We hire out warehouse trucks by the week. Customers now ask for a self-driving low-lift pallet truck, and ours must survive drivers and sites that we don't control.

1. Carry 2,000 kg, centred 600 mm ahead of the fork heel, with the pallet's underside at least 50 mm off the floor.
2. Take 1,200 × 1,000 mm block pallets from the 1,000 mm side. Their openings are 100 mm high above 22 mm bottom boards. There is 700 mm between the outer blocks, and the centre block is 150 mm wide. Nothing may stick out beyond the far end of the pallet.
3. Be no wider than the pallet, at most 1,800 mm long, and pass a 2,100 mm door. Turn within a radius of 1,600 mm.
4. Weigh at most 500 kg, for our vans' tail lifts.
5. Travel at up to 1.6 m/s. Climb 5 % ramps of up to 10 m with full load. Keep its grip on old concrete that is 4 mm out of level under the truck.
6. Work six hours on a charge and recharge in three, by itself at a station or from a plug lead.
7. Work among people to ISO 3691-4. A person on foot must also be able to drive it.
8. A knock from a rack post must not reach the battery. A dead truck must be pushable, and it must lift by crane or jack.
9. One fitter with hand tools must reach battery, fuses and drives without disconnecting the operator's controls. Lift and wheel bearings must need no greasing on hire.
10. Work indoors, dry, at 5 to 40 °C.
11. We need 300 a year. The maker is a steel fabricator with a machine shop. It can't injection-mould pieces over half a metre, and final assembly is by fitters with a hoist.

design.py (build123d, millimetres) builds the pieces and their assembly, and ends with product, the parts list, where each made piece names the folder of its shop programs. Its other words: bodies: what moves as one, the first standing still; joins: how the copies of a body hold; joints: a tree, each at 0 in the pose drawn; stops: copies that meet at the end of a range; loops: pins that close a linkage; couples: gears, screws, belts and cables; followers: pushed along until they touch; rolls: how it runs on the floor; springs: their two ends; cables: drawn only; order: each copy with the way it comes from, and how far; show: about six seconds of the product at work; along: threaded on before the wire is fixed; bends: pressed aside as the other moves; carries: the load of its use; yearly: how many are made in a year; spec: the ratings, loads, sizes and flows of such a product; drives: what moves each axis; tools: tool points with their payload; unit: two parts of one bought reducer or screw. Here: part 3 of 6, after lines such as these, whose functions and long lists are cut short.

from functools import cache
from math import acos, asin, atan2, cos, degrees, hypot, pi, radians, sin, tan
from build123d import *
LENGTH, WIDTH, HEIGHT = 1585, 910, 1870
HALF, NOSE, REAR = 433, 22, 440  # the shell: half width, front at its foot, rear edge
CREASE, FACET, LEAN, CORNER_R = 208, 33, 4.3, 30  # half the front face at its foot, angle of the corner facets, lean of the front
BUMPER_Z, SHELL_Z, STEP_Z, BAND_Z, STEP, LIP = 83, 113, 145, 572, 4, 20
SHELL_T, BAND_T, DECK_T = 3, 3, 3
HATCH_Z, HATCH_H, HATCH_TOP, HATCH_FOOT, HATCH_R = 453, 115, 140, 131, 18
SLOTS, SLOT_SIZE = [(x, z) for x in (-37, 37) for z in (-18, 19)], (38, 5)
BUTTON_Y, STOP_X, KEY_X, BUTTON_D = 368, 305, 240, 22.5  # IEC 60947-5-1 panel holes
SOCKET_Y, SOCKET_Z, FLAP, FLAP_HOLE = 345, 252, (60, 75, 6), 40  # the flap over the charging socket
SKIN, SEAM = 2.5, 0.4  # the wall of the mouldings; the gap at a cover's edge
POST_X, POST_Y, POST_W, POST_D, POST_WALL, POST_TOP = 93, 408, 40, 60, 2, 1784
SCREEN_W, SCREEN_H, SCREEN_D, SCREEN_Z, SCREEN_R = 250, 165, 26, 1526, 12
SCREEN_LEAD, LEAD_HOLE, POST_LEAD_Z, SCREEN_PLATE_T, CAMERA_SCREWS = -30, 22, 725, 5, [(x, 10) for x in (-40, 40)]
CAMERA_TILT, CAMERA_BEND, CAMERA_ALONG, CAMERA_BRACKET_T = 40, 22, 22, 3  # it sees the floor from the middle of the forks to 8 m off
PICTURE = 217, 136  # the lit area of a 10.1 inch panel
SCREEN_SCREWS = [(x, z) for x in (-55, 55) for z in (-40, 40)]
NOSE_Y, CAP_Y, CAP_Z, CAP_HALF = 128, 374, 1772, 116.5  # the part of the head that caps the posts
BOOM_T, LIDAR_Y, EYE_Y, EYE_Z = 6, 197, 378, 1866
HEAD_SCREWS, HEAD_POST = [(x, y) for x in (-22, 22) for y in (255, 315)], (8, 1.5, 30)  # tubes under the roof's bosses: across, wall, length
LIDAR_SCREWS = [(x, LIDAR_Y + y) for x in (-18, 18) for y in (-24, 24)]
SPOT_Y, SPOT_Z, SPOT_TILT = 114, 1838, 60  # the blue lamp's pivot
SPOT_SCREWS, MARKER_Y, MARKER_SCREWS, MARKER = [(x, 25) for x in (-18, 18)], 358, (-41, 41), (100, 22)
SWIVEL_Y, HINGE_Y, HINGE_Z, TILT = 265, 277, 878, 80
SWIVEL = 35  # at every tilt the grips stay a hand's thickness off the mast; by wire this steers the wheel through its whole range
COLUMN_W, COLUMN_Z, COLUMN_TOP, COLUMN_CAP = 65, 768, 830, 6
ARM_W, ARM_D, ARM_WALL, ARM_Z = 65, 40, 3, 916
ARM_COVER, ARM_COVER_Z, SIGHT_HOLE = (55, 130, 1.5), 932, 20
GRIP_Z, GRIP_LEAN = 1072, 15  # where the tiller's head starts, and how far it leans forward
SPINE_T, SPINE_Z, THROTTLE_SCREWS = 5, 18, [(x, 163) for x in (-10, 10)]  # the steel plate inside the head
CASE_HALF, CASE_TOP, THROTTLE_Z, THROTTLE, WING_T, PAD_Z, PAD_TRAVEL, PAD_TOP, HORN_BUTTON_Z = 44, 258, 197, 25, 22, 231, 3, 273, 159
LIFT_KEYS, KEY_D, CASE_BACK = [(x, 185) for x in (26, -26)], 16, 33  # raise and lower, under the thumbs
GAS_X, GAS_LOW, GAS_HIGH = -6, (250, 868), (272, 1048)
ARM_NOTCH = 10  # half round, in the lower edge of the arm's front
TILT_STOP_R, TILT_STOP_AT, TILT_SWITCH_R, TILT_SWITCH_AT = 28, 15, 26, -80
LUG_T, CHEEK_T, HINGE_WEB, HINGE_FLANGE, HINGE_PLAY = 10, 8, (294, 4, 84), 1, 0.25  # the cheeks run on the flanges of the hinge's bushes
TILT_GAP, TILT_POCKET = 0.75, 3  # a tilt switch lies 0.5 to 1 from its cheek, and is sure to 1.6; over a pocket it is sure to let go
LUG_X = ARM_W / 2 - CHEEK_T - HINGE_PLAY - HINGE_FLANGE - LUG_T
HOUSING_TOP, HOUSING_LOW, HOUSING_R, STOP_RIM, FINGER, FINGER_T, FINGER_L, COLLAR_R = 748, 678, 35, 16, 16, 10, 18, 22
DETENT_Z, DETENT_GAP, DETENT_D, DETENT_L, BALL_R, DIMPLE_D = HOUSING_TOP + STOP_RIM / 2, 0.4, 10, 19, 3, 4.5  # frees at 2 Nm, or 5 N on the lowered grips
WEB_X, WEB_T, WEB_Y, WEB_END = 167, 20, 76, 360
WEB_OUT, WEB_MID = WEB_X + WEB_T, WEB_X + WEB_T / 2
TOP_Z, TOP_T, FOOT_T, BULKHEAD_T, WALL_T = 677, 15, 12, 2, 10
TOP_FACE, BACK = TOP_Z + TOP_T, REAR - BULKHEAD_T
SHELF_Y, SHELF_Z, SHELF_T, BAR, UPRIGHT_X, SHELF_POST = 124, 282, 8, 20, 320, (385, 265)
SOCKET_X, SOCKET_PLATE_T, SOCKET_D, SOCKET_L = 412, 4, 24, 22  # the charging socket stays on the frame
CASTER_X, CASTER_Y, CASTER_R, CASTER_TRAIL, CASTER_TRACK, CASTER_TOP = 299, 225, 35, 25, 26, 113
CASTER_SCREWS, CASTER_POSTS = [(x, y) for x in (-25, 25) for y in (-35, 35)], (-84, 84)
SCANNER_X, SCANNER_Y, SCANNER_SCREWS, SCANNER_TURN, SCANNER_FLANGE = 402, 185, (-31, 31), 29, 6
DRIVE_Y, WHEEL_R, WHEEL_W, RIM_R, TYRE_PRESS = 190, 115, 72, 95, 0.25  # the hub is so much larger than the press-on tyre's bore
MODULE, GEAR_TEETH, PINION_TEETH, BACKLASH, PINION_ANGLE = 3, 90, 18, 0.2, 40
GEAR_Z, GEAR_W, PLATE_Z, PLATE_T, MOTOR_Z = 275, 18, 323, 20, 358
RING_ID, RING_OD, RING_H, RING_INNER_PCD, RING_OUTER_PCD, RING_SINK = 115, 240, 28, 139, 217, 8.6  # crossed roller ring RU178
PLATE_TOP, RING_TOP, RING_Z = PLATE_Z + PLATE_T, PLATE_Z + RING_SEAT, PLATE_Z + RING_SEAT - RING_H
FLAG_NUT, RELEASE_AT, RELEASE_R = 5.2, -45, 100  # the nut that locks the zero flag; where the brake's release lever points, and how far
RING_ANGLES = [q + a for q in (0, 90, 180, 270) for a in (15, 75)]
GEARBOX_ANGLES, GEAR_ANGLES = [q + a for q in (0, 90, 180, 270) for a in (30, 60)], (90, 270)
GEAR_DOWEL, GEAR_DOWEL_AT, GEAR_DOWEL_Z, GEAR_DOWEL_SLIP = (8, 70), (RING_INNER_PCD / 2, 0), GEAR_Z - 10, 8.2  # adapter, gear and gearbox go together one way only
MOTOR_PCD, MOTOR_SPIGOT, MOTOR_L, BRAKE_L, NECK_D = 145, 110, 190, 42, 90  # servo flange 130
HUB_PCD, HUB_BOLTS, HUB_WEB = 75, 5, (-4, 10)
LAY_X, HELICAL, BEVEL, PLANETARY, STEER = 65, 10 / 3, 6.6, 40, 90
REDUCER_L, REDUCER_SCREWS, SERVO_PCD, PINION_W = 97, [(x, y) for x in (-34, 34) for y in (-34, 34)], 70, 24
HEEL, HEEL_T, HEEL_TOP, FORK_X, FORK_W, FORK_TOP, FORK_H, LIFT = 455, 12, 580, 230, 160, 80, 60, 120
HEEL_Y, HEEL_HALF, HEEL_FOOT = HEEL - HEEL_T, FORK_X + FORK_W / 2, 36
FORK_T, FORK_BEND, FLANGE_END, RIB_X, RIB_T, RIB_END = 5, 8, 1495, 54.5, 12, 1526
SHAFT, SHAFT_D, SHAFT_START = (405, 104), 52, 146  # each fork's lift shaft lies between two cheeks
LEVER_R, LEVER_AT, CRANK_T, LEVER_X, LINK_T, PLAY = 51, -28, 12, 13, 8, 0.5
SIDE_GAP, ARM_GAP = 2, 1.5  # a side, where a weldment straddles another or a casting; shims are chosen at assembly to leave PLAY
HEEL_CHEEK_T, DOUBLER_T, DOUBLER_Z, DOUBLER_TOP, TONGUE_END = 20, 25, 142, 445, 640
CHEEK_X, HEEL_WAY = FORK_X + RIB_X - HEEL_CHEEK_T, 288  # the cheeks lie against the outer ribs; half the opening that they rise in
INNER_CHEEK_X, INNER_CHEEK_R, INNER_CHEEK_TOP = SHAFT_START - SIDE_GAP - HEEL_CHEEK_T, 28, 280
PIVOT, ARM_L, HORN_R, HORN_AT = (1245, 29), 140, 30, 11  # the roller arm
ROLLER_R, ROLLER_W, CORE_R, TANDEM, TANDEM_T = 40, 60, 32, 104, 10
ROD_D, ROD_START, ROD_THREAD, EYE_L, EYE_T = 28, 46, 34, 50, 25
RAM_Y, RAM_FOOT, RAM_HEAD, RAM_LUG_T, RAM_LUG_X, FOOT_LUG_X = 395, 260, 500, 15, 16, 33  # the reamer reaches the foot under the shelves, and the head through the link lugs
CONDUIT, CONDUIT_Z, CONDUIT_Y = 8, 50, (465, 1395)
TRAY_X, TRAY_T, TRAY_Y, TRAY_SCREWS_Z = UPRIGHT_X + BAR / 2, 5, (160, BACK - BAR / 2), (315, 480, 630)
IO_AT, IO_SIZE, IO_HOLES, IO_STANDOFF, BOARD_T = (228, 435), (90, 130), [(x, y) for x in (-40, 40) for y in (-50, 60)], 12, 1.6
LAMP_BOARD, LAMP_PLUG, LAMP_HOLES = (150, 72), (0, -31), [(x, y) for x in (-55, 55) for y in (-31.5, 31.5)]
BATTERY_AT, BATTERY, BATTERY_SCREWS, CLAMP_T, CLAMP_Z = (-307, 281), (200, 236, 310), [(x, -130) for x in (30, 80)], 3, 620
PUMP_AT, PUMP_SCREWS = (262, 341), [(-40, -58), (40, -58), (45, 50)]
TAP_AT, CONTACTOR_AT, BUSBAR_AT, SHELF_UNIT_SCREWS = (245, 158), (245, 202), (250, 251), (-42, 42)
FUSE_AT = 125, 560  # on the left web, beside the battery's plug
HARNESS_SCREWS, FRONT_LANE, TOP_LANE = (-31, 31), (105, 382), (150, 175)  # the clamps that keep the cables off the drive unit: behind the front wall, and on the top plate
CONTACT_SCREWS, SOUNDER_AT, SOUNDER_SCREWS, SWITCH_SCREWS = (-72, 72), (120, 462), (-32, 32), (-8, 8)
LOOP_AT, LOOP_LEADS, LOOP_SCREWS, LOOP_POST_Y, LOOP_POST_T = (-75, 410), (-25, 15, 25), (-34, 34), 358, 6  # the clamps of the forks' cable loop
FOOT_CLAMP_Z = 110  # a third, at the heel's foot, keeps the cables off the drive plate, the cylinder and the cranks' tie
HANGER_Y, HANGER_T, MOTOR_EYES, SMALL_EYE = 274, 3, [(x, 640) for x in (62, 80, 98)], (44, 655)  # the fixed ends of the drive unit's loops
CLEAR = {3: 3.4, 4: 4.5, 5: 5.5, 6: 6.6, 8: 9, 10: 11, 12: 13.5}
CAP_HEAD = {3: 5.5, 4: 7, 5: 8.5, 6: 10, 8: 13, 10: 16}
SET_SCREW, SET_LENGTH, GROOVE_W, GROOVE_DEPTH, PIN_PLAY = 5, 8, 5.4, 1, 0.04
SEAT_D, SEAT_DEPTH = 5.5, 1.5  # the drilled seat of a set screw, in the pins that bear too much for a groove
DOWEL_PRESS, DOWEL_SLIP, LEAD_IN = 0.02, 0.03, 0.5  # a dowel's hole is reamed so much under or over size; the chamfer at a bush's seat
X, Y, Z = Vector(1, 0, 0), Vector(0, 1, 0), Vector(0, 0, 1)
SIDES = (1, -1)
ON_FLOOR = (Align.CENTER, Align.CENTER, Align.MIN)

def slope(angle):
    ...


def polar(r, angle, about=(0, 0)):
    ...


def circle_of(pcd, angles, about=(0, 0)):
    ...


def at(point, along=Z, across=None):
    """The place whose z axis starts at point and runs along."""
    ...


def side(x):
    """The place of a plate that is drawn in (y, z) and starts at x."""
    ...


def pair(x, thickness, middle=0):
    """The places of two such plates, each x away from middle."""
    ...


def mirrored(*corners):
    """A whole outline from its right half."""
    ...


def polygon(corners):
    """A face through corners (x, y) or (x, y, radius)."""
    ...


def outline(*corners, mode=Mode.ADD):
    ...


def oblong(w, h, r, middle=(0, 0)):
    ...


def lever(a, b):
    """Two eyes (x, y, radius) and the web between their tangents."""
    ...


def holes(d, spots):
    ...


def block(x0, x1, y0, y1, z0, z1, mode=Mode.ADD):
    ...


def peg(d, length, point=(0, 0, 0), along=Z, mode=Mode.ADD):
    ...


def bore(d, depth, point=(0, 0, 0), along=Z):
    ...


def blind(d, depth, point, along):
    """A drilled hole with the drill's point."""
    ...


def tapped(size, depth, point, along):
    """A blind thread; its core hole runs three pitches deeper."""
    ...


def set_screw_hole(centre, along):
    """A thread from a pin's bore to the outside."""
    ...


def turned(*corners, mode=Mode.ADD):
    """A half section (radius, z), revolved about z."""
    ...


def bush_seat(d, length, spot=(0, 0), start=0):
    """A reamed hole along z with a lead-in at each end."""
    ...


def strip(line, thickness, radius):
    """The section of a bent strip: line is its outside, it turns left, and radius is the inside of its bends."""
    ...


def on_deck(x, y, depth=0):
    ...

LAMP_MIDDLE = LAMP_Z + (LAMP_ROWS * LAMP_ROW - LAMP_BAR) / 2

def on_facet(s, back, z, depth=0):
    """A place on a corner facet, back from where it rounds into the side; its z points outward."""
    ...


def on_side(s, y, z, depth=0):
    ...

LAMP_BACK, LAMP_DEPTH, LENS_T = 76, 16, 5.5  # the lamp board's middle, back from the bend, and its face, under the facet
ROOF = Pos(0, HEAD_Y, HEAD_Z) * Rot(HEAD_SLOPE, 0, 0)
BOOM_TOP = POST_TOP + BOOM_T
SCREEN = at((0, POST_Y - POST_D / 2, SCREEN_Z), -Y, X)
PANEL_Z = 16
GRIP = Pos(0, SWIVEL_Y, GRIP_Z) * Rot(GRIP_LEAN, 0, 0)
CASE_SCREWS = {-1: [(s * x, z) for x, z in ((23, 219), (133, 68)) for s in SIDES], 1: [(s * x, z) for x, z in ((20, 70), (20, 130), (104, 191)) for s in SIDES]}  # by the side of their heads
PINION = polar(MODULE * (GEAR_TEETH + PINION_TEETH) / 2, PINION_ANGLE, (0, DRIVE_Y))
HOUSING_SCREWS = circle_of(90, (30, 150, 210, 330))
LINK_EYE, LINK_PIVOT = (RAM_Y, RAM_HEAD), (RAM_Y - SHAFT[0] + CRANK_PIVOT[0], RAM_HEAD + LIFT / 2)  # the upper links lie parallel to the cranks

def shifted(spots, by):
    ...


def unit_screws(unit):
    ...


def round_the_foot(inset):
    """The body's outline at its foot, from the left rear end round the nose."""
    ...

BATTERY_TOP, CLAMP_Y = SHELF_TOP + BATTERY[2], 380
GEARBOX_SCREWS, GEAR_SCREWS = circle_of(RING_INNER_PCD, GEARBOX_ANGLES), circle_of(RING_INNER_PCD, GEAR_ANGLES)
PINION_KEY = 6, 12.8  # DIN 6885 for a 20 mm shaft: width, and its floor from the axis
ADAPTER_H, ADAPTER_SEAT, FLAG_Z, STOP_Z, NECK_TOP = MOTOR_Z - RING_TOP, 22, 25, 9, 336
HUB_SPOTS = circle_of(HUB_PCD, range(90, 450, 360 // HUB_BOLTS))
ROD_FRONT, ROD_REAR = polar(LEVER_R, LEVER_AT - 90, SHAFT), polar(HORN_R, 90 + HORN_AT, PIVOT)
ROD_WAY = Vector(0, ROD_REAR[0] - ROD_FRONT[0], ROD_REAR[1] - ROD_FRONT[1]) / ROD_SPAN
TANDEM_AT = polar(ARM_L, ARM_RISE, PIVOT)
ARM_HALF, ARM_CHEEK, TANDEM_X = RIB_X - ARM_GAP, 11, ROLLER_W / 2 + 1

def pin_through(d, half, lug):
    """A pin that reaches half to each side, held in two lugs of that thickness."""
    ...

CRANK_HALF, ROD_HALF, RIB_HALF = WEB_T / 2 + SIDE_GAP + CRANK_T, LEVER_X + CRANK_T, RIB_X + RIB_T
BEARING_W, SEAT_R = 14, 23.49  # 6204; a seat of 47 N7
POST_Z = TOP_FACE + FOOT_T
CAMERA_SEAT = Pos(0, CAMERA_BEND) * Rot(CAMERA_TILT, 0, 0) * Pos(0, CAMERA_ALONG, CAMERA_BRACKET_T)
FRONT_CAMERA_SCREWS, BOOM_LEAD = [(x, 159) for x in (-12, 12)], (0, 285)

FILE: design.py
@cache
def make_mast_post():
    with BuildPart() as post:
        with BuildSketch():
            RectangleRounded(POST_W, POST_D, 4)
            RectangleRounded(POST_W - 2 * POST_WALL, POST_D - 2 * POST_WALL, 4 - POST_WALL, mode=Mode.SUBTRACT)
        extrude(amount=POST_TOP - POST_Z)
        for z in (POST_LEAD_Z, SCREEN_Z + SCREEN_LEAD):
            bore(LEAD_HOLE, POST_D / 2, (0, 0, z - POST_Z), -Y)
    return post.part


def make_screen_plate():
    with BuildPart() as plate:
        with BuildSketch():
            Rectangle(2 * POST_X - POST_W, 110)
            holes(CLEAR[4], SCREEN_SCREWS)
            holes(4, CAMERA_SCREWS)
            holes(LEAD_HOLE, [(0, SCREEN_LEAD)])
        extrude(amount=SCREEN_PLATE_T)
    return plate.part


def make_camera_bracket():
    """z stands off the screen plate, y is up. It tilts the pallet camera down"""
    t, far = CAMERA_BRACKET_T, polar(CAMERA_ALONG + 12, CAMERA_TILT, (CAMERA_BEND, 0))
    with BuildPart() as bracket:
        extrude(side(-47) * strip([(0, 0), (CAMERA_BEND, 0), far], t, t), 94, dir=X)
        for x, y in CAMERA_SCREWS:
            bore(CLEAR[4], t, (x, y, 0))
            with Locations(CAMERA_SEAT * Pos(x, 0)):
                Cylinder(2, 2 * t + 1, mode=Mode.SUBTRACT)
    return bracket.part


def make_boom():
    """Bridges the posts and carries the head"""
    with BuildPart() as boom:
        with BuildSketch():
            outline(*mirrored((22, 152, 4), (34, 178), (34, 380), (102, 380, 3), (102, 390), (76, 390, 4), (76, 426, 4), (102, 426), (102, 436, 3)))
            holes(CLEAR[4], HEAD_SCREWS)
            holes(CLEAR[3], LIDAR_SCREWS)
            holes(3, FRONT_CAMERA_SCREWS)
            holes(LEAD_HOLE, [BOOM_LEAD])
        extrude(amount=BOOM_T)
    return boom.part


def make_head_post():
    d, wall, length = HEAD_POST
    with BuildPart() as post:
        peg(d, length)
        bore(d - 2 * wall, length)
    return post.part


SPOT_PIVOT = (ROOF.inverse() * Pos(0, SPOT_Y, SPOT_Z)).position
SPOT_HALF, BRACKET_T = 32.5, 2


def make_spot_bracket():
    half, v, w = SPOT_HALF + BRACKET_T, SPOT_PIVOT.Y, SPOT_PIVOT.Z
    with BuildPart() as bracket:
        extrude(Plane.XZ.offset(-8) * strip([(-half, 14), (-half, 0), (half, 0), (half, 14)], BRACKET_T, 2), 34, dir=Y)
        with BuildSketch(*map(Plane, pair(SPOT_HALF, BRACKET_T))):
            outline((42, 10), (42, 18, 3), (v - 10, w + 12, 9), (v - 10, w - 10, 9), (8, 10))
            holes(CLEAR[5], [(v, w)])
        extrude(amount=BRACKET_T)
        for spot in SPOT_SCREWS:
            bore(CLEAR[4], BRACKET_T, (*spot, 0))
    return bracket.part


HOUSING_L, SWIVEL_BEARING_W, ENCODER_SCREWS = HOUSING_TOP - HOUSING_LOW, 12, [(0, y) for y in (-27.3, 27.3)]


def stop_flank(r, s):
    """A point on one of the faces that the swivel's finger meets."""
    return polar(FINGER / 2, 90 - s * (SWIVEL + 90), polar(r, 90 - s * SWIVEL))


def make_swivel_housing(drilled=True):
    """Seats for two 6005 bearings."""
    flange, w, top = TOP_FACE - HOUSING_LOW, SWIVEL_BEARING_W, HOUSING_L + STOP_RIM
    with BuildPart() as housing:
        turned((24, 0), (30.2, 0), (31, 0.8), (31, flange), (55, flange), (55, flange + 9), (54, flange + 10), (HOUSING_R, flange + 10), (HOUSING_R, top - 1), (HOUSING_R - 1, top),
               (24.5, top), (24, top - 0.5), (24, HOUSING_L), (SEAT_R, HOUSING_L - 0.5), (SEAT_R, HOUSING_L - w), (21, HOUSING_L - w), (21, w), (SEAT_R, w), (SEAT_R, 0.5))
        if drilled:
            for spot in HOUSING_SCREWS:
                bore(CLEAR[8], 10, (*spot, flange))
            extrude(Pos(0, 0, HOUSING_L) * polygon(mirrored(stop_flank(10, 1), stop_flank(50, 1))), STOP_RIM, dir=Z, mode=Mode.SUBTRACT)
            bore(DETENT_D, 14, (0, -HOUSING_R, DETENT_Z - HOUSING_LOW), Y)
            for spot in ENCODER_SCREWS:
                tapped(3, 9, (*spot, 0), Z)
    return housing.part


SWIVEL_BORE, NUT_Z, RING_LOW = 13, HOUSING_LOW - 7, 658


def make_swivel_shaft(drilled=True):
    """z runs down from the column's top. M25 x 1.5 for a KM5 lock nut; the harness passes through it"""
    rows = [(SWIVEL_BORE / 2, COLUMN_TOP), (12, COLUMN_TOP), (12.5, COLUMN_TOP - 0.5), (12.5, COLUMN_Z), (COLLAR_R, COLUMN_Z), (COLLAR_R, HOUSING_TOP + 1), (15.5, HOUSING_TOP + 1), (15.5, HOUSING_TOP), (12.505, HOUSING_TOP),
            (12.505, HOUSING_LOW + 4.4), (12.5, HOUSING_LOW + 3.9), (12.5, HOUSING_LOW + 3.4), (11.4, HOUSING_LOW + 3.4), (11.4, HOUSING_LOW), (12.5, HOUSING_LOW), (12.5, NUT_Z - 1.5), (11, NUT_Z - 3), (11, RING_LOW + 0.5), (10.5, RING_LOW), (SWIVEL_BORE / 2, RING_LOW)]
    with BuildPart() as shaft:
        turned(*[(r, COLUMN_TOP - z) for r, z in rows])
        if drilled:
            blind(DIMPLE_D, 3, (0, COLLAR_R, COLUMN_TOP - DETENT_Z), -Y)  # the detent's seat
    return shaft.part


def make_swivel_finger():
    with BuildPart() as finger:
        Box(FINGER, FINGER_T, FINGER_L, align=ON_FLOOR)
    return finger.part


COLUMN_L = COLUMN_TOP - COLUMN_Z - 2 * COLUMN_CAP


def make_column():
    with BuildPart() as column:
        with BuildSketch():
            RectangleRounded(COLUMN_W, COLUMN_W, 8)
            RectangleRounded(COLUMN_W - 8, COLUMN_W - 8, 4, mode=Mode.SUBTRACT)
        extrude(amount=COLUMN_L)
    return column.part


def make_column_cap():
    with BuildPart() as cap:
        with BuildSketch():
            RectangleRounded(COLUMN_W, COLUMN_W, 8)
            holes(25.2, [(0, 0)])
        extrude(amount=COLUMN_CAP)
    return cap.part


HINGE = HINGE_Y, HINGE_Z
TILT_STOP, TILT_SWITCH = polar(TILT_STOP_R, 90 - TILT_STOP_AT, HINGE), polar(TILT_SWITCH_R, TILT_SWITCH_AT, HINGE)


@cache
def make_hinge_lug():
    """The stop pin runs in the notch of its rim."""
    upright, down = 90 - TILT_STOP_AT, 90 - TILT_STOP_AT + TILT
    rear, front = ([polar(5, angle + way, polar(r, angle, HINGE)) for r in (21.5, 32)] for angle, way in ((upright, -90), (down, 90)))
    with BuildPart() as lug:
        with BuildSketch():
            outline((244, COLUMN_TOP), (295, COLUMN_TOP), (300, 862), (300, 897, 10), rear[1], rear[0], front[0], front[1], (239, 878, 6), (239, 857, 6), (244, 848))
            with Locations(HINGE):
                Circle(22.3)
            holes(8, [TILT_SWITCH])
            holes(6 - DOWEL_PRESS, [GAS_LOW])
        extrude(amount=LUG_T)
        bush_seat(18, LUG_T, HINGE)
    return lug.part

def make_hinge_web():
    """Closes the hinge behind."""
    with BuildPart() as plate:
        Box(2 * LUG_X, HINGE_WEB[2], HINGE_WEB[1], align=(Align.CENTER, Align.MIN, Align.MIN))
    return plate.part


def hinge_cheek(inside=None):
    """Upright and right down, a pocket in its inside face lies before a tilt switch, and the truck brakes. The pockets are"""
    front = SWIVEL_Y - ARM_D / 2
    with BuildPart() as cheek:
        with BuildSketch():
            outline((front, ARM_Z), (front, 850, 10), (262, 835, 10), (292, 837, 10), (301, 852, 10), (301, 904, 8), (293, ARM_Z))
            holes(16, [HINGE])
            holes(10 - DOWEL_PRESS, [TILT_STOP])
        extrude(amount=CHEEK_T)
        set_screw_hole((*HINGE, CHEEK_T / 2), X)
        for tilt in (0, TILT) * (inside is not None):
            blind(12, TILT_POCKET, (*polar(TILT_SWITCH_R, TILT_SWITCH_AT - tilt, HINGE), inside), -Z if inside else Z)
    return cheek.part


def make_right_cheek():
    return hinge_cheek(0)


def make_left_cheek():
    return hinge_cheek(CHEEK_T)


def make_hinge_pin():
    return pin_through(16, ARM_W / 2, CHEEK_T)


ARM_LENGTH = GRIP_Z + SPINE_Z / cos(radians(GRIP_LEAN)) - ARM_Z


def make_tiller_arm():
    with BuildPart() as arm:
        with BuildSketch():
            RectangleRounded(ARM_W, ARM_D, 5)
            RectangleRounded(ARM_W - 2 * ARM_WALL, ARM_D - 2 * ARM_WALL, 5 - ARM_WALL, mode=Mode.SUBTRACT)
        extrude(amount=ARM_LENGTH + 10)
        split(bisect_by=Plane(origin=(0, 0, ARM_LENGTH), z_dir=(0, -slope(GRIP_LEAN), 1)), keep=Keep.BOTTOM)
        bore(6 - DOWEL_PRESS, ARM_W, (-ARM_W / 2, GAS_HIGH[0] - SWIVEL_Y, GAS_HIGH[1] - ARM_Z), X)
        bore(SIGHT_HOLE, ARM_D / 2, (0, 0, GAS_HIGH[1] - ARM_Z), -Y)  # the gas spring's eye is guided onto its pin through here
        bore(ARM_NOTCH, ARM_D / 2, along=-Y)
    return arm.part


def make_arm_cover():
    wide, high, thick = ARM_COVER
    with BuildPart() as cover:
        with BuildSketch():
            RectangleRounded(wide, high, 2)
        extrude(amount=thick)
    return cover.part


SPINE_HALF = ARM_W / 2 - ARM_WALL


def make_spine_gusset():
    """Stands on the arm's side wall"""
    with BuildPart() as gusset:
        with BuildSketch():
            outline((-11, SPINE_Z), (20, SPINE_Z), (6, 135, 3), (-6, 135, 3))
        extrude(amount=ARM_WALL)
    return gusset.part


def make_spine():
    with BuildPart() as spine:
        with BuildSketch():
            outline(*mirrored((SPINE_HALF, SPINE_Z), (SPINE_HALF, 142, 6), (15, 152), (15, 176, 4)))
            holes(CLEAR[4], [spot for spot in CASE_SCREWS[1] if abs(spot[0]) < 22])
            holes(4, THROTTLE_SCREWS)
        extrude(amount=SPINE_T)
    return spine.part


# ================================================================ Circuit boards
def board(size, spots):
    with BuildPart() as blank:
        with BuildSketch():
            Rectangle(*size)
            holes(3.2, spots)
        extrude(amount=BOARD_T)
    return blank.part


def make_io_board():
    return board(IO_SIZE, IO_HOLES)


def make_lamp_board():
    return board(LAMP_BOARD, LAMP_HOLES)


# ================================================================ Standard parts
BUTTON_HEAD = {4: (7.6, 2.2), 5: (9.5, 2.75), 6: (10.5, 3.3), 8: (14, 4.4), 10: (17.5, 5.5)}
PAN_HEAD = {2.9: (5.5, 2.4), 3.5: (6.6, 2.9), 4.2: (8, 3.5)}


def key_socket(across_flats, top, depth):
    extrude(Pos(0, 0, top) * polygon(circle_of(across_flats / cos(pi / 6), range(0, 360, 60))), depth, dir=-Z, mode=Mode.SUBTRACT)


@cache
def cap_screw(size, length):
    r, head = size / 2, CAP_HEAD[size] / 2
    with BuildPart() as screw:
        turned((0, -length), (r - 0.4, -length), (r, 0.4 - length), (r, 0), (head, 0), (head, 0.9 * size), (head - 0.1 * size, size), (0, size))
        key_socket(0.8 * size, size, 0.55 * size)
    return screw.part


@cache
def button_screw(size, length):
    r, (head, high) = size / 2, BUTTON_HEAD[size]
    with BuildPart() as screw:
        turned((0, -length), (r - 0.4, -length), (r, 0.4 - length), (r, 0), (head / 2, 0), (head / 2, 0.15 * high), (0.44 * head, 0.45 * high), (0.22 * head, high), (0, high))
        key_socket(0.6 * size, high, 0.6 * high)
    return screw.part


@cache
def tapping_screw(size, length):
    r, (head, high) = size / 2, PAN_HEAD[size]
    with BuildPart() as screw:
        turned((0, -length), (0.1 * size, -length), (r, 0.8 * size - length), (r, 0), (head / 2, 0), (head / 2, 0.58 * high), (0.33 * head, high), (0, high))
    return screw.part


@cache
def set_screw(size=SET_SCREW, length=SET_LENGTH):
    r = size / 2
    with BuildPart() as screw:
        turned((0, -length), (r - 0.6, -length), (r, 0.6 - length), (r, 0), (0, 0))
        key_socket(size / 2, 0, 0.6 * size)
    return screw.part


@cache
def nut(size, across_flats, high):
    with BuildPart() as piece:
        extrude(polygon(circle_of(across_flats / cos(pi / 6), range(0, 360, 60))), high, dir=Z)
        bore(size, high)
    return piece.part


@cache
def sleeve(inner, outer, length, start=0):
    """A washer, bush, spacer, insert or ring nut."""
    with BuildPart() as piece:
        turned((inner / 2, start), (outer / 2, start), (outer / 2, start + length), (inner / 2, start + length))
    return piece.part


@cache
def solid_of(*corners):
    """A bought round piece, from its half section."""
    with BuildPart() as piece:
        turned(*corners)
    return piece.part


def dowel(d, length):
    return solid_of((0, 0), (0.4 * d, 0), (d / 2, 0.1 * d), (d / 2, length - 0.1 * d), (0.4 * d, length), (0, length))


def bush(d, length, outer=0):
    return sleeve(d + 0.05, outer or d + (2 if d < 20 else 3), length)


def make_hinge_bush():
    """Its flange stands on z = 0."""
    return solid_of((8.025, -11), (9, -11), (9, 0), (12, 0), (12, HINGE_FLANGE), (8.025, HINGE_FLANGE))


def shim(d, outer, gap, play=PLAY):
    return sleeve(d + 0.1, outer, gap - play)


def clinch_nut():
    return solid_of((2.5, -0.9), (3.2, -0.9), (3.2, 0), (4.35, 0), (4.35, 2), (2.5, 2))


# ================================================================ Bought units: drive and steering
AXLE_Z, HELIX_Z, SHAFT_END_Z = WHEEL_R, 240, 303


def make_gearbox_case():
    """On the steering axis, at floor level. Helical stage under the flange, bevel stage beside the wheel."""
    with BuildPart() as case:
        with BuildSketch(Plane.YZ.offset(40)):
            lever((0, AXLE_Z, 79), (0, 215, 45))
        extrude(amount=50)
        with BuildSketch(Plane.XY.offset(234)):
            lever((0, 0, 84), (LAY_X, 0, 56))
        extrude(amount=GEAR_Z - 234)
        peg(NECK_D - 0.02, NECK_TOP - GEAR_Z, (0, 0, GEAR_Z))
        peg(72, 17, (23, 0, AXLE_Z), X)
        peg(90, 3, (90, 0, AXLE_Z), X)
        for spot in circle_of(136, range(-60, 241, 50), (0, AXLE_Z)):  # the cover's bolts
            peg(10, 4, (90, *spot), X)
        bore(140, 40, (45, 0, AXLE_Z), X)
        bore(40.1, 66, (23, 0, AXLE_Z), X)
        bore(20.1, 80, (LAY_X, 0, 180))
        bore(104, 16, (LAY_X, 0, HELIX_Z - 1))
        bore(40.1, 98, (0, 0, HELIX_Z - 1))
        bore(62, 16.2, (0, 0, 289.9))
        for spot in GEARBOX_SCREWS:
            bore(8, 19, (*spot, GEAR_Z), -Z)
        bore(GEAR_DOWEL_SLIP, GEAR_Z - GEAR_DOWEL_Z + 1, (*GEAR_DOWEL_AT, GEAR_Z), -Z)
    return case.part


def make_gearbox_input():
    with BuildPart() as shaft:
        turned((0, HELIX_Z), (14.8, HELIX_Z), (14.8, HELIX_Z + 16), (20, HELIX_Z + 16), (20, 290), (30, 290), (30, 306), (20, 306), (20, 338), (11.52, 338), (11.02, 337.5), (11.02, SHAFT_END_Z - 2), (0, SHAFT_END_Z - 2))
        block(0, 13.8, -3, 3, SHAFT_END_Z, 338, Mode.SUBTRACT)
    return shaft.part


def make_gearbox_layshaft():
    return solid_of((0, 164), (7.5, 164), (10, 181), (10, HELIX_Z), (49.8, HELIX_Z), (49.8, HELIX_Z + 14), (10, HELIX_Z + 14), (10, 259), (0, 259))


def make_gearbox_output():
    """z is the wheel's axle."""
    near, far = HUB_WEB
    with BuildPart() as shaft:
        turned((0, near), (19, near), (19.98, near + 1), (19.98, far), (50, far), (50, 22.5), (20, 22.5), (20, 46), (66, 46), (66, 54.5), (49, 57), (20, 57), (20, 88), (0, 88))
        for spot in HUB_SPOTS:
            bore(10, 22.5 - far, (*spot, far))
    return shaft.part


def race(inner, outer, pcd, first, sunk):
    """Twelve plain holes; the outer ring's are counterbored from below."""
    with BuildPart() as piece:
        add(sleeve(inner, outer, RING_H))
        for spot in circle_of(pcd, range(first, first + 360, 30)):
            bore(CLEAR[8], RING_H, (*spot, 0))
            if sunk:
                bore(14, RING_SINK, (*spot, 0))
    return piece.part


def make_inner_race():
    return race(RING_ID, 177.9, RING_INNER_PCD, GEARBOX_ANGLES[0], False)


def make_outer_race():
    return race(178, RING_OD, RING_OUTER_PCD, RING_ANGLES[0], True)


BRAKE_SCREWS, ENCODER_FEET, MOTOR_PLUGS = circle_of(104, (90, 210, 330)), [(x, 0) for x in (-34, 34)], [(x, -80, 150) for x in (-20, 0, 20)]


def make_motor_stator():
    with BuildPart() as stator:
        with BuildSketch():
            Rectangle(130, 130)
            Circle(83, mode=Mode.INTERSECT)
            holes(CLEAR[8], circle_of(MOTOR_PCD, range(45, 360, 90)))
        extrude(amount=14)
        with BuildSketch():
            RegularPolygon(62, 8, major_radius=False, rotation=22.5)
        extrude(amount=MOTOR_L)
        peg(MOTOR_SPIGOT - 0.02, 4, along=-Z)
        block(-32, 32, -96, -60, 100, 140)  # terminal box
        for x, y, z in MOTOR_PLUGS:
            peg(16, 10, (x, y, z), -Z)
        bore(71, 140, (0, 0, 25))
        bore(22.1, MOTOR_L + 4, (0, 0, -4))
        for spot in BRAKE_SCREWS:
            bore(6, 14, (*spot, MOTOR_L), -Z)
    return stator.part


def make_motor_rotor():
    low, top = SHAFT_END_Z - MOTOR_Z, MOTOR_L + BRAKE_L
    with BuildPart() as rotor:
        turned((0, low), (11, low), (11, 25.5), (35, 25.5), (35, 164.5), (11, 164.5), (11, top - 4), (5, top - 4), (5, top + 20), (0, top + 20))
        block(0, 13.5, -3, 3, low + 3, low + 33)  # the keys for gearbox and brake
        block(0, 13.5, -3, 3, MOTOR_L + 1, MOTOR_L + 14)
    return rotor.part


def make_brake():
    """Its release lever latches, so that a dead truck can be pushed."""
    way, z = Vector(polar(1, RELEASE_AT)), 27
    with BuildPart() as brake:
        add(Rot(0, 0, RELEASE_AT - 90) * Solid.revolve(Plane.XZ * polygon(oblong(4, 12, 1, (61, z))), 180, Axis.Z))  # the lever's yoke
        peg(8, RELEASE_R - 62, way * 60 + Z * z, way)
        peg(16, 16, way * (RELEASE_R - 16) + Z * z, way)
        turned((19, 0), (60, 0), (60, 6), (58, 6), (58, 16), (60, 16), (60, BRAKE_L), (11.5, BRAKE_L), (11.5, 14.3), (44, 14.3), (44, 6), (19, 6))
        for spot in BRAKE_SCREWS:
            bore(CLEAR[6], BRAKE_L, (*spot, 0))
        for spot in ENCODER_FEET:
            bore(3, 8, (*spot, BRAKE_L), -Z)
    return brake.part


def make_brake_disc():
    """With its keyed hub."""
    with BuildPart() as disc:
        turned((11.01, 1), (18, 1), (18, 6.1), (43, 6.1), (43, 14.2), (11.01, 14.2))
        block(0, 13.8, -3, 3, 0, 15, Mode.SUBTRACT)
    return disc.part


def make_encoder():
    with BuildPart() as encoder:
        with BuildSketch():
            SlotOverall(78, 14)
            holes(CLEAR[3], ENCODER_FEET)
        extrude(amount=2)
        peg(58, 28)
        peg(12, 10, (0, -28, 16), -Y)
        bore(10.2, 22)
    return encoder.part


PINION_Z = GEAR_Z - 3
SERVO_SCREWS, SERVO_L = circle_of(SERVO_PCD, range(45, 360, 90)), 118  # flange 60, spigot 50, shaft 14
SERVO_PLUGS = [(0, y, SERVO_L + 8) for y in (-10, 10)]


def make_reducer_case():
    with BuildPart() as case:
        with BuildSketch():
            RectangleRounded(82, 82, 7)
            holes(CLEAR[6], REDUCER_SCREWS)
        extrude(amount=12)
        peg(80, REDUCER_L - 24)
        peg(59.97, 42, along=-Z)
        with BuildSketch(Plane.XY.offset(REDUCER_L - 24)):
            RectangleRounded(60, 60, 4)
            holes(5, SERVO_SCREWS)
        extrude(amount=24)
        turned((0, -42), (12.55, -42), (12.55, 14), (31, 14), (31, 62), (15.05, 62), (15.05, 64.9), (20.5, 64.9), (20.5, 73.1), (15.05, 73.1), (15.05, REDUCER_L - 4), (25, REDUCER_L - 4), (25, REDUCER_L), (0, REDUCER_L), mode=Mode.SUBTRACT)
    return case.part


def make_reducer_output():
    low = PINION_Z - PLATE_TOP
    with BuildPart() as shaft:
        turned((3, low + 0.5), (9.99, low + 0.5), (9.99, low + PINION_W), (12.5, low + PINION_W), (12.5, 14.5), (30, 14.5), (30, 48), (6.4, 48), (6.4, 31.6), (0, 31.6), (0, low + 18), (3, low + 18))
        block(8, PINION_KEY[1] - 0.3, -2.99, 2.99, low + 2, low + PINION_W - 2)
    return shaft.part


def make_reducer_input():
    with BuildPart() as shaft:
        turned((0, 32), (6, 32), (6, 61), (15, 61), (15, 65), (20, 65), (20, 73), (15, 73), (15, REDUCER_L - 6), (7, REDUCER_L - 6), (7, REDUCER_L - 31), (0, REDUCER_L - 31))
        block(0, 9.3, -2.5, 2.5, REDUCER_L - 31, REDUCER_L, Mode.SUBTRACT)
    return shaft.part


def make_servo_stator():
    with BuildPart() as stator:
        with BuildSketch():
            RectangleRounded(60, 60, 4)
            holes(CLEAR[5], SERVO_SCREWS)
        extrude(amount=8)
        with BuildSketch():
            outline(*mirrored((12, -30), (30, -12), (30, 12), (12, 30)))
        extrude(amount=SERVO_L)
        peg(49.97, 3, along=-Z)
        for spot in SERVO_PLUGS:
            peg(14, 9, spot, -Z)
        bore(33, 70, (0, 0, 14))
        bore(14.1, 100, (0, 0, -3))
    return stator.part


def make_servo_rotor():
    with BuildPart() as rotor:
        turned((0, -30), (7, -30), (7, 14.5), (16, 14.5), (16, 83.5), (7, 83.5), (7, 96), (0, 96))
        block(0, 9, -2.5, 2.5, -28, -8)
    return rotor.part


def make_switch():
    """An inductive block switch; it senses along y."""
    with BuildPart() as switch:
        with BuildSketch():
            RectangleRounded(26, 20, 2)
            holes(CLEAR[3], [(u, 0) for u in SWITCH_SCREWS])
        extrude(amount=12)
    return switch.part


# ================================================================ Bought units: lift, casters, tiller
RAM_L, RAM_COLLAR, RAM_PORT, BANJO_L = RAM_HEAD - RAM_FOOT, 47, 165, 55
RAM_BANJO, PUMP_BANJO = Vector(0, -41, RAM_PORT), Vector(0, 56, 145)


def banjo(middle, outward, way):
    """A G1/4 port with the hose's ring fitting, its hollow bolt and its crimped sleeve."""
    peg(22, 22, middle - outward * 15, outward)
    peg(19, 6, middle + outward * 7, outward)
    peg(10, 16, middle, way)
    peg(17, BANJO_L - 16, middle + way * 16, way)
    bore(6, BANJO_L, middle, way)
    bore(6, 23, middle + outward * 3, -outward)


def make_barrel():
    with BuildPart() as barrel:
        turned((0, 16), (30, 16), (30, 201), (26, 205), (22.55, 205), (22.55, RAM_COLLAR + 6 + LIFT), (25.5, RAM_COLLAR + 6 + LIFT), (25.5, RAM_COLLAR), (0, RAM_COLLAR))
        peg(42, 2 * (FOOT_LUG_X - PLAY), (PLAY - FOOT_LUG_X, 0, 0), X)
        bore(25.05, 2 * FOOT_LUG_X, (-FOOT_LUG_X, 0, 0), X)
        banjo(RAM_BANJO, -Y, X)
    return barrel.part


def make_ram():
    with BuildPart() as ram:
        turned((0, RAM_COLLAR), (24.5, RAM_COLLAR), (24.5, RAM_COLLAR + 6), (22.5, RAM_COLLAR + 6), (22.5, 211), (13, 213), (13, RAM_L), (0, RAM_L))
        peg(44, 2 * (RAM_LUG_X - SIDE_GAP), (SIDE_GAP - RAM_LUG_X, 0, RAM_L), X)
        bore(25.05, 2 * RAM_LUG_X, (-RAM_LUG_X, 0, RAM_L), X)
    return ram.part


PUMP_VALVE, PUMP_STUDS = (0, -85, 155), [(x, 0, 352) for x in (-25, 25)]


def make_power_pack():
    with BuildPart() as pack:
        with BuildSketch():
            outline(*oblong(110, 124, 8, (0, -4)))
            holes(CLEAR[8], PUMP_SCREWS)
        extrude(amount=8)
        turned((0, 0), (52, 0), (52, 130), (44, 130), (44, 180), (54, 180), (54, 335, 8), (0, 335))  # tank and motor
        block(-50, 50, -45, 45, 130, 180)
        banjo(PUMP_BANJO, Y, -X)
        peg(32, 42, PUMP_VALVE, Y)
        for spot in PUMP_STUDS:
            peg(16, 18, spot, -Z)
    return pack.part


def make_rod_end():
    """ISO 12240-4, series K, size 18; z is its shank."""
    with BuildPart() as end:
        peg(46, 23, (-11.5, 0, 0), X)
        peg(18, 58, (0, 0, 14))
        bore(18.05, 2 * LEVER_X, (-LEVER_X, 0, 0), X)
    return end.part


def make_caster_plate():
    with BuildPart() as plate:
        with BuildSketch(Plane.XY.offset(CASTER_TOP - 10)):
            RectangleRounded(70, 90, 10)
            holes(8, CASTER_SCREWS)
        extrude(amount=10)
        turned((0, 81), (14, 81), (14, 85), (8, 85), (8, 93), (30, 93), (30, CASTER_TOP), (0, CASTER_TOP))
    return plate.part


def make_caster_fork():
    inside = CASTER_TRACK - 1.5
    with BuildPart() as fork:
        with BuildSketch(*map(Plane, pair(inside, 3))):
            outline((-22, 90), (-12, 62), (CASTER_TRAIL - 10, CASTER_R - 13, 9), (CASTER_TRAIL + 13, CASTER_R - 13, 10), (CASTER_TRAIL + 13, 62), (22, 90))
        extrude(amount=3)
        turned((8.05, 85.1), (36, 85.1), (36, 92.9), (8.05, 92.9))
        peg(10, 2 * inside + 18, (-inside - 9, CASTER_TRAIL, CASTER_R), X)
        for s in SIDES:
            peg(17, 6, (s * (inside + 3), CASTER_TRAIL, CASTER_R), X * s)
    return fork.part


def make_caster_wheels():
    """The twin wheel, on one hub."""
    half = [(12, 2), (CASTER_R, 2, 10.5), (CASTER_R, CASTER_TRACK - 2, 10.5), (5.05, CASTER_TRACK - 2)]
    return solid_of(*half, *[(c[0], -c[1], *c[2:]) for c in half[::-1]])


GAS_L = hypot(GAS_HIGH[0] - GAS_LOW[0], GAS_HIGH[1] - GAS_LOW[1])
GAS_WAY = Vector(0, GAS_HIGH[0] - GAS_LOW[0], GAS_HIGH[1] - GAS_LOW[1]) / GAS_L


def make_gas_rod():
    with BuildPart() as rod:
        turned((0, 4), (3, 4), (3, 88), (6, 88), (6, 93), (0, 93))
        peg(14, 9, (-4.5, 0, 0), X)
        peg(10, 2 * (LUG_X - PLAY), (PLAY - LUG_X - GAS_X, 0, 0), X)  # the eye's sleeve fills the room between the lugs
        bore(6.1, 2 * LUG_X, (-LUG_X - GAS_X, 0, 0), X)
    return rod.part


def make_gas_tube():
    with BuildPart() as tube:
        turned((3.05, 72), (7.5, 72), (7.5, GAS_L - 14), (3, GAS_L - 12), (3, GAS_L - 4), (0, GAS_L - 4), (0, 140), (6.05, 140), (6.05, 86), (3.05, 86))
        peg(14, 9, (-4.5, 0, GAS_L), X)
        bore(6.1, 10, (-5, 0, GAS_L), X)
    return tube.part


def make_angle_sensor():
    with BuildPart() as cup:
        turned((8, -25), (30.5, -25), (30.5, 0), (24, 0), (24, -1), (20, -1), (20, -9), (17.5, -9), (17.5, -22), (8, -22))
        for spot in ENCODER_SCREWS:
            bore(CLEAR[3], 25, (*spot, -25))
    return cup.part


def make_detent():
    """A ball plunger; z points at the shaft."""
    return solid_of((0, -DETENT_L), (DETENT_D / 2, -DETENT_L), (DETENT_D / 2, 0), (BALL_R + 0.05, 0), (BALL_R + 0.05, -9), (0, -9))


def make_detent_ball():
    with BuildPart() as ball:
        Sphere(BALL_R)
    return ball.part


SHAFT_REACH = CASE_HALF + PLAY + 13


def make_throttle_unit():
    with BuildPart() as unit:
        block(-15, 15, -14, 14, 178, 238)
        block(-15, 15, -SPINE_T / 2 - 3, -SPINE_T / 2, 155, 180)
        add(at((0, -SPINE_T / 2, HORN_BUTTON_Z), -Y) * solid_of((0, 0), (4, 0), (4, 18), (5.7, 18), (5.7, 39, 1.5), (0, 39)))  # the horn button
        for x, z in THROTTLE_SCREWS:
            bore(CLEAR[4], 10, (x, 0, z), -Y)
        bore(8.1, 30, (-15, 0, THROTTLE_Z), X)
        bore(20.2, 12.4, (-6.2, 0, THROTTLE_Z), X)
        bore(8.1, 20, (0, 0, 218))
        bore(14.2, PAD_TRAVEL + 4, (0, 0, 222 - PAD_TRAVEL))
    return unit.part


def make_throttle_shaft():
    with BuildPart() as shaft:
        Cylinder(4, 2 * SHAFT_REACH)
        Cylinder(10, 12)
        for s in SIDES:
            block(-5, 5, 3, 5, *sorted((s * SHAFT_REACH, s * (CASE_HALF - 1))), Mode.SUBTRACT)
            bore(4, 12, (0, 0, s * SHAFT_REACH), Z * -s)
    return shaft.part


def make_belly_plunger():
    return solid_of((0, 222), (7, 222), (7, 226), (4, 226), (4, PAD_TOP - 6.6), (3.4, PAD_TOP - 6), (0, PAD_TOP - 6))


# ================================================================ Bought units: electrics and sensors
def socket_spots(unit):
    """Where a unit's sockets end, about its middle."""
    _, _, wide, high, deep, count, end = unit
    if not end:
        columns = (-12, 12) if count > 5 else (0,)
        rows = count // len(columns)
        return [(x, 17 * (k - (rows - 1) / 2), deep + 10) for x in columns for k in range(rows)]
    rows = 3 if count > 10 else 2
    columns = count // rows
    return [((k - (columns - 1) / 2) * (wide - 30) / columns, end * (high / 2 - 2), deep / 2 + 15 * (row - (rows - 1) / 2)) for row in range(rows) for k in range(columns)]


def electric_box(unit):
    """A finned box on a flange, with its sockets"""
    y, z, wide, high, deep, _, end = unit
    with BuildPart() as box:
        with BuildSketch():
            RectangleRounded(wide, high, 3)
            holes(CLEAR[4], shifted(unit_screws(unit), (-y, -z)))
        extrude(amount=3)
        with BuildSketch():
            RectangleRounded(wide, high - 24, 4)
        extrude(amount=deep)
        if end:
            with Locations((0, 0, deep)), GridLocations(12, 0, wide // 12 - 1, 1):
                Box(7, high, 10, mode=Mode.SUBTRACT)
        add([Solid.make_cylinder(6, 11, Plane(origin=spot, z_dir=-Y * end if end else -Z)) for spot in socket_spots(unit)])
    return box.part


BATTERY_PLUGS = [(*spot, BATTERY[2] + 12) for spot in ((30, -95), (5, -95), (60, -95), (-53, 64), (60, -41), (30, -41))]  # plus, minus, two for charging, CAN, on and off


def make_battery():
    wide, deep, high = BATTERY
    with BuildPart() as pack:
        with BuildSketch():
            RectangleRounded(wide, deep, 8)
        extrude(amount=high)
        with BuildSketch():
            outline(*oblong(110, 40, 6, (38, -deep / 2 - 4)))
            holes(CLEAR[8], BATTERY_SCREWS)
        extrude(amount=SHELF_T)
        block(-70, 70, -8, 8, high, high + 30)  # the handle
        block(-55, 55, -9, 9, high, high + 20, Mode.SUBTRACT)
        for spot in BATTERY_PLUGS:
            peg(20, 13, spot, -Z)
        bore(6, 12, (-UPRIGHT_X - BATTERY_AT[0], CLAMP_Y - BATTERY_AT[1], high), -Z)
    return pack.part


@cache
def shelf_unit(deep, high, studs):
    """A fuse holder, contactor or busbar block."""
    with BuildPart() as unit:
        with BuildSketch():
            RectangleRounded(98, 22, 5)
            holes(CLEAR[5], [(u, 0) for u in SHELF_UNIT_SCREWS])
        extrude(amount=4)
        with BuildSketch():
            RectangleRounded(72, deep, 4)
        extrude(amount=high)
        for spot in studs:
            peg(12, 10, (*spot, high))
    return unit.part


FUSE, TAP, CONTACTOR = (30, 32, ((25, 0), (-25, 0))), (30, 32, ((-8, 4), (28, 4), (10, -6))), (46, 62, ((-27, -4), (20, -8), (0, 13)))
BUSBAR = 44, 30, tuple((x, y) for y in (-11, 11) for x in range(-28, 29, 14))


def make_contact_block():
    with BuildPart() as piece:
        with BuildSketch():
            RectangleRounded(164, 30, 5)
            holes(CLEAR[5], [(x, 0) for x in CONTACT_SCREWS])
        extrude(amount=4)
        block(-62, 62, -30, 30, 0, 12)
        with Locations(*[(x, z, 12) for x, z in SLOTS]):  # the sprung jaws behind the hatch's slots
            Box(SLOT_SIZE[0], 4, 18, mode=Mode.SUBTRACT)
    return piece.part


def make_charge_socket():
    return solid_of((0, -SOCKET_L), (SOCKET_D / 2, -SOCKET_L), (SOCKET_D / 2, 0), (16, 0), (16, 3), (10, 3), (10, -10), (0, -10))


def make_charge_flap():
    """Stays on the shell; the plug goes through its collar to the socket."""
    wide, high, thick = FLAP
    with BuildPart() as flap:
        with BuildSketch():
            RectangleRounded(wide, high, 10)
        extrude(amount=thick)
        chamfer(flap.edges().group_by(Axis.Z)[-1], 2)
        peg(FLAP_HOLE, SHELL_T + 5, along=-Z)
        bore(FLAP_HOLE - 5, 12, (0, 0, thick - 3), -Z)
    return flap.part


def make_sounder():
    with BuildPart() as sounder:
        with BuildSketch():
            SlotOverall(76, 14, rotation=90)
            holes(CLEAR[4], [(0, v) for v in SOUNDER_SCREWS])
        extrude(amount=3)
        peg(52, 28)
        bore(14, 6, (0, 0, 22))
    return sounder.part


def make_bumper():
    with BuildPart() as edge:
        deep = WIDTH / 2 - HALF
        extrude(strip(round_the_foot(-deep), deep - STEP, CORNER_R + STEP), SHELL_Z - BUMPER_Z, dir=Z)
        rims = [face.outer_wire().edges() for face in edge.faces().filter_by(Axis.Z)]
        outside = Wire.make_polygon([(*p, 0) for p in round_the_foot(-deep)], close=False)
        fillet([e for rim in rims for e in rim if e.center().Y < REAR - 1 and outside.distance_to((e.center().X, e.center().Y, 0)) < 10], 4)
    return edge.part


def make_scanner():
    """Hangs upside down through the base plate."""
    with BuildPart() as scanner:
        with BuildSketch():
            SlotOverall(74, 12, rotation=90)
            holes(4, [(0, v) for v in SCANNER_SCREWS])
        extrude(amount=SCANNER_FLANGE)
        turned((0, -56), (15, -56), (16.5, -54), (17, -43), (18.5, -42), (18.5, 0), (22, 0), (22, 34, 3), (0, 34))
    return scanner.part


def make_lidar():
    with BuildPart() as lidar:
        with BuildSketch():
            RectangleRounded(65, 65, 5)
        extrude(amount=-27)
        turned((0, -20), (29, -20), (29, -58, 28.5), (0, -58))
        for x, y in LIDAR_SCREWS:
            bore(3, 8, (x, y - LIDAR_Y, 0), -Z)
    return lidar.part


def make_front_camera():
    with BuildPart() as camera:
        block(-26, 26, NOSE_Y + 1.5, 151, -9, 7)
        block(-18, 18, 150, 165, 0, 3)
        for spot in FRONT_CAMERA_SCREWS:
            bore(CLEAR[3], 3, (*spot, 0))
        for x in (-16, 0, 16):
            bore(8, 0.6, (x, NOSE_Y + 1.5, -1), Y)
    return camera.part


def make_pallet_camera():
    with BuildPart() as camera:
        with BuildSketch():
            RectangleRounded(92, 18, 5)
            holes(CLEAR[4], [(x, 0) for x, _ in CAMERA_SCREWS])
        extrude(amount=4)
        with BuildSketch():
            RectangleRounded(68, 28, 8)
        extrude(amount=26)
        for x in (-20, 0, 20):
            bore(11, 1, (x, 0, 25))
    return camera.part


def make_display():
    with BuildPart() as display:
        block(-116, 116, -74, 74, PANEL_Z, SCREEN_D - 2)
        with BuildSketch(Plane.XY.offset(SCREEN_D - 2)):
            RectangleRounded(SCREEN_W - 2 * SKIN - 0.6, SCREEN_H - 2 * SKIN - 0.6, SCREEN_R - SKIN)
        extrude(amount=2)
        with Locations((0, 0, SCREEN_D)):
            Box(*PICTURE, 0.6, mode=Mode.SUBTRACT)
    return display.part


def make_spot_lamp():
    with BuildPart() as lamp:
        turned((0, -15), (32, -15, 5), (32, 15), (29, 15), (29, 10), (0, 10))
        peg(14, 2 * SPOT_HALF, (-SPOT_HALF, 0, 0), X)
        for s in SIDES:
            bore(5, 10, (s * SPOT_HALF, 0, 0), X * -s)
    return lamp.part


def make_spot_lens():
    return solid_of((0, 10), (29, 10), (29, 13), (20, 15, 40), (0, 15))


def make_marker_lamp():
    with BuildPart() as lamp:
        with BuildSketch():
            SlotOverall(*MARKER)
        extrude(amount=9)
        fillet(lamp.edges().group_by(Axis.Z)[-1], 4)
        for u in MARKER_SCREWS:
            bore(3, 7, (u, 0, 0))
    return lamp.part


def make_marker_bezel():
    with BuildPart() as bezel:
        with BuildSketch():
            SlotOverall(MARKER[0] + 8, MARKER[1] + 8)
        extrude(amount=3.5)
        chamfer(bezel.edges().group_by(Axis.Z)[-1], 1.5)
        with BuildSketch():
            SlotOverall(*MARKER)
        extrude(amount=3.5, mode=Mode.SUBTRACT)
    return bezel.part


def barrel_sensor(size, length):
    return solid_of((0, 0), (size / 2, 0), (size / 2, -length), (0, -length))


def make_stop_button():
    return solid_of((0, -36), (10.5, -36), (10.5, -14), (11, -14), (11, 1), (13, 1), (13, 4), (15, 5), (15, 16, 4), (0, 17))


def make_key_button():
    return solid_of((0, -30), (10.5, -30), (10.5, -14), (11, -14), (11, 0), (16, 0), (15, 2), (11, 2), (11, 1), (0, 1.4))


def make_lift_key():
    r = KEY_D / 2
    return solid_of((0, -22), (r - 0.5, -22), (r - 0.5, -10), (r, -10), (r, 0), (r + 2, 0), (r + 1.5, 2), (r - 1.5, 2), (r - 1.5, 4, 1), (0, 4))


def grommet(hole, inner, grip):
    """Rubber, squeezed in its hole; a bead springs out behind the wall."""
    r, tight = inner / 2, hole / 2 + 0.15
    return solid_of((r, -grip - 2), (tight - 0.5, -grip - 2), (tight + 0.4, -grip - 0.6), (tight, -grip), (tight, 0), (tight + 1.4, 0), (tight + 1.4, 1.5), (r, 1.5))


def make_conduit_bush():
    """A soft plug that keeps the cable off the tube's sawn edge."""
    with BuildPart() as plug:
        for width, radius, length in ((CONDUIT, 1.5, 1.5), (CONDUIT - 1.8, 0.6, -6)):
            with BuildSketch():
                RectangleRounded(width, width, radius)
                holes(4.2, [(0, 0)])
            extrude(amount=length)
    return plug.part


def make_cable_clamp():
    """Two halves that the screws draw onto three cables."""
    with BuildPart() as clamp:
        with BuildSketch():
            RectangleRounded(82, 14, 3)
            holes(CLEAR[5], [(u, 0) for u in LOOP_SCREWS])
        extrude(amount=10)
        for u in LOOP_LEADS:
            bore(3.6, 14, (u, -7, 6), Y)
    return clamp.part


def make_harness_clamp():
    """A bridge whose foam lining presses a row of cables to the wall."""
    with BuildPart() as clamp:
        with BuildSketch():
            RectangleRounded(74, 14, 3)
            holes(CLEAR[5], [(u, 0) for u in HARNESS_SCREWS])
        extrude(amount=12)
        block(-24, 24, -7, 7, 0, 9, Mode.SUBTRACT)
    return clamp.part


def make_top_camera():
    return solid_of((0, -22), (15, -22), (15, 0), (22, 0), (21, 1.5), (9, 2), (6, HEIGHT - EYE_Z), (0, HEIGHT - EYE_Z))


# ================================================================ Places. Of two copies the first is on the right
def heads(spots, z, way=Z):
    return [at((*spot, z), way) for spot in spots]


def on_each(places, spots, z, way=Z):
    return [place * head for place in places for head in heads(spots, z, way)]


def pairs(x, thickness, middle):
    return [place for s in SIDES for place in pair(x, thickness, s * middle)]


def across(middle, half, spot):
    """Where a pin starts that reaches half to each side of middle, right and left."""
    return [side(s * middle - half) * Pos(spot) for s in SIDES]


def seated(plates, thickness, spot, d, way, depth=GROOVE_DEPTH):
    """Set screws that stand in the grooves of a pin, or so deep in its seats."""
    return [place * at(Vector(*spot, thickness / 2) + way * (d / 2 - depth + SET_LENGTH), way) for place in plates]


IN_SEAT = SEAT_DEPTH + (SEAT_D / 2 - SET_SCREW / 2 + 0.6) / slope(59)  # where a screw's point meets the drill's cone
FLIP = Rot(0, 180, 0)
DRIVE, AXLE = Pos(0, DRIVE_Y), at((0, DRIVE_Y, AXLE_Z), X, Y)

REDUCER, PINION_TURN = Pos(*PINION, PLATE_TOP), Rot(0, 0, 180 / PINION_TEETH)
BRAKE_Z = MOTOR_Z + MOTOR_L
CASTERS, FORKS = [Pos(s * CASTER_X, CASTER_Y) for s in SIDES], [Pos(s * FORK_X, 0) for s in SIDES]
POST_SPOTS = [(0, v) for v in CASTER_POSTS]
FOOT_LUGS, RAM_LUGS, WEBS, HEEL_CHEEKS = pair(FOOT_LUG_X, RAM_LUG_T), pair(RAM_LUG_X, RAM_LUG_T), pair(WEB_X, WEB_T), pair(CHEEK_X, HEEL_CHEEK_T)
INNER_CHEEKS, SHAFTS = pair(INNER_CHEEK_X, HEEL_CHEEK_T), [at((0, *SHAFT), X * s, Y * s) for s in SIDES]
CRANKS, LEVERS, RIBS = pairs(WEB_T / 2 + SIDE_GAP, CRANK_T, WEB_MID), pairs(LEVER_X, CRANK_T, FORK_X), pairs(RIB_X, RIB_T, FORK_X)
LINK_IN, LINK_OUT = WEB_X - SIDE_GAP - LINK_T, WEB_OUT + SIDE_GAP + LINK_T
LINK_PINS = [at((s * LINK_IN, *spot), X * s) for s in SIDES for spot in (LINK_PIVOT, LINK_EYE)]
RODS = [at((s * FORK_X, *ROD_FRONT), ROD_WAY, X) for s in SIDES]
ROD_EYES = [place * Rot(0, 0, degrees(asin(ROD_WAY.Z))) for place in across(FORK_X, EYE_T / 2, ROD_REAR)]
ARMS = [place * Rot(0, 0, HORN_AT) for place in across(FORK_X, 0, PIVOT)]
TANDEMS = [place * Pos(TANDEM_AT) for place in pairs(TANDEM_X, TANDEM_T, FORK_X)]
ROLLERS = [place * Pos(u * TANDEM / 2, 0) for place in across(FORK_X, 0, TANDEM_AT) for u in (-1, 1)]
ROLLER_BEARINGS = [place * Pos(0, 0, z) for place in ROLLERS for z in (ROLLER_W / 2 - BEARING_W, -ROLLER_W / 2)]
ROLLER_SHIMS = [place * Pos(0, 0, z) for place in ROLLERS for z in (ROLLER_W / 2, -TANDEM_X)]
SWIVEL_AT = Pos(0, SWIVEL_Y)
SWIVEL_BEARINGS = [SWIVEL_AT * Pos(0, 0, z) for z in (HOUSING_TOP - SWIVEL_BEARING_W, HOUSING_LOW)]
LUGS, CHEEKS = pair(LUG_X, LUG_T), pair(ARM_W / 2 - CHEEK_T, CHEEK_T)
GAS = at((GAS_X, *GAS_LOW), GAS_WAY, X)
WINGS = [GRIP * at((s * (CASE_HALF + PLAY), 0, THROTTLE_Z), X * s, Y * s) for s in SIDES]
SPOT_WAY = Vector(0, -1, -slope(SPOT_TILT)).normalized()
SPOT, CAMERA_BRACKET = at((0, SPOT_Y, SPOT_Z), SPOT_WAY, X), SCREEN * Pos(0, 0, -SCREEN_PLATE_T) * FLIP
PALLET_CAMERA = CAMERA_BRACKET * CAMERA_SEAT
KEYS = [GRIP * at((x, CASE_BACK, z), Y, X) for x, z in LIFT_KEYS]
TILT_SWITCHES = [at((s * (ARM_W / 2 - CHEEK_T - TILT_GAP), *TILT_SWITCH), X * s, Z) for s in SIDES]
LAMP_BOARDS = [on_facet(s, LAMP_BACK, LAMP_MIDDLE, LAMP_DEPTH + BOARD_T) for s in SIDES]
BUTTONS = {x: [on_deck(s * x, BUTTON_Y) for s in SIDES] for x in (STOP_X, KEY_X)}
SOCKET, SOCKET_FLAP = at((-SOCKET_X, SOCKET_Y, SOCKET_Z), -X, -Y), on_side(-1, SOCKET_Y, SOCKET_Z)
CONTACTS = at((0, WEB_Y - WALL_T, HATCH_Z), -Y, X)
TRAY_FACE = side(TRAY_X + TRAY_T)
IO_BOARD = at((TRAY_X + TRAY_T - IO_STANDOFF, *IO_AT), -X, -Y)
SOUNDER, MAIN_FUSE = at((-WEB_OUT, *SOUNDER_AT), -X, -Y), at((-WEB_OUT, *FUSE_AT), -X, Z)
HARNESS_CLAMPS = [*(at((s * FRONT_LANE[0], WEB_Y, FRONT_LANE[1]), Y, Z) for s in SIDES), *(at((s * TOP_LANE[0], TOP_LANE[1], TOP_FACE), Z, Y) for s in SIDES)]
HANGERS = [at((0, HANGER_Y + HANGER_T, 0), -Y, X), at((0, HANGER_Y, 0), Y, -X)]
LOOP_CLAMPS = [at((LOOP_AT[0], y, z), -Y, X) for y, z in ((HEEL_Y, LOOP_AT[1]), (LOOP_POST_Y, LOOP_AT[1]), (HEEL_Y, FOOT_CLAMP_Z))]
CONDUIT_X = FORK_X - RIB_HALF - CONDUIT / 2
GROMMETS = [*(at((s * POST_X, POST_Y - POST_D / 2, POST_LEAD_Z), -Y) for s in SIDES), Pos(*BOOM_LEAD, BOOM_TOP), *(SCREEN * Pos(x, SCREEN_LEAD, SKIN) for x in (-POST_X, 0))]
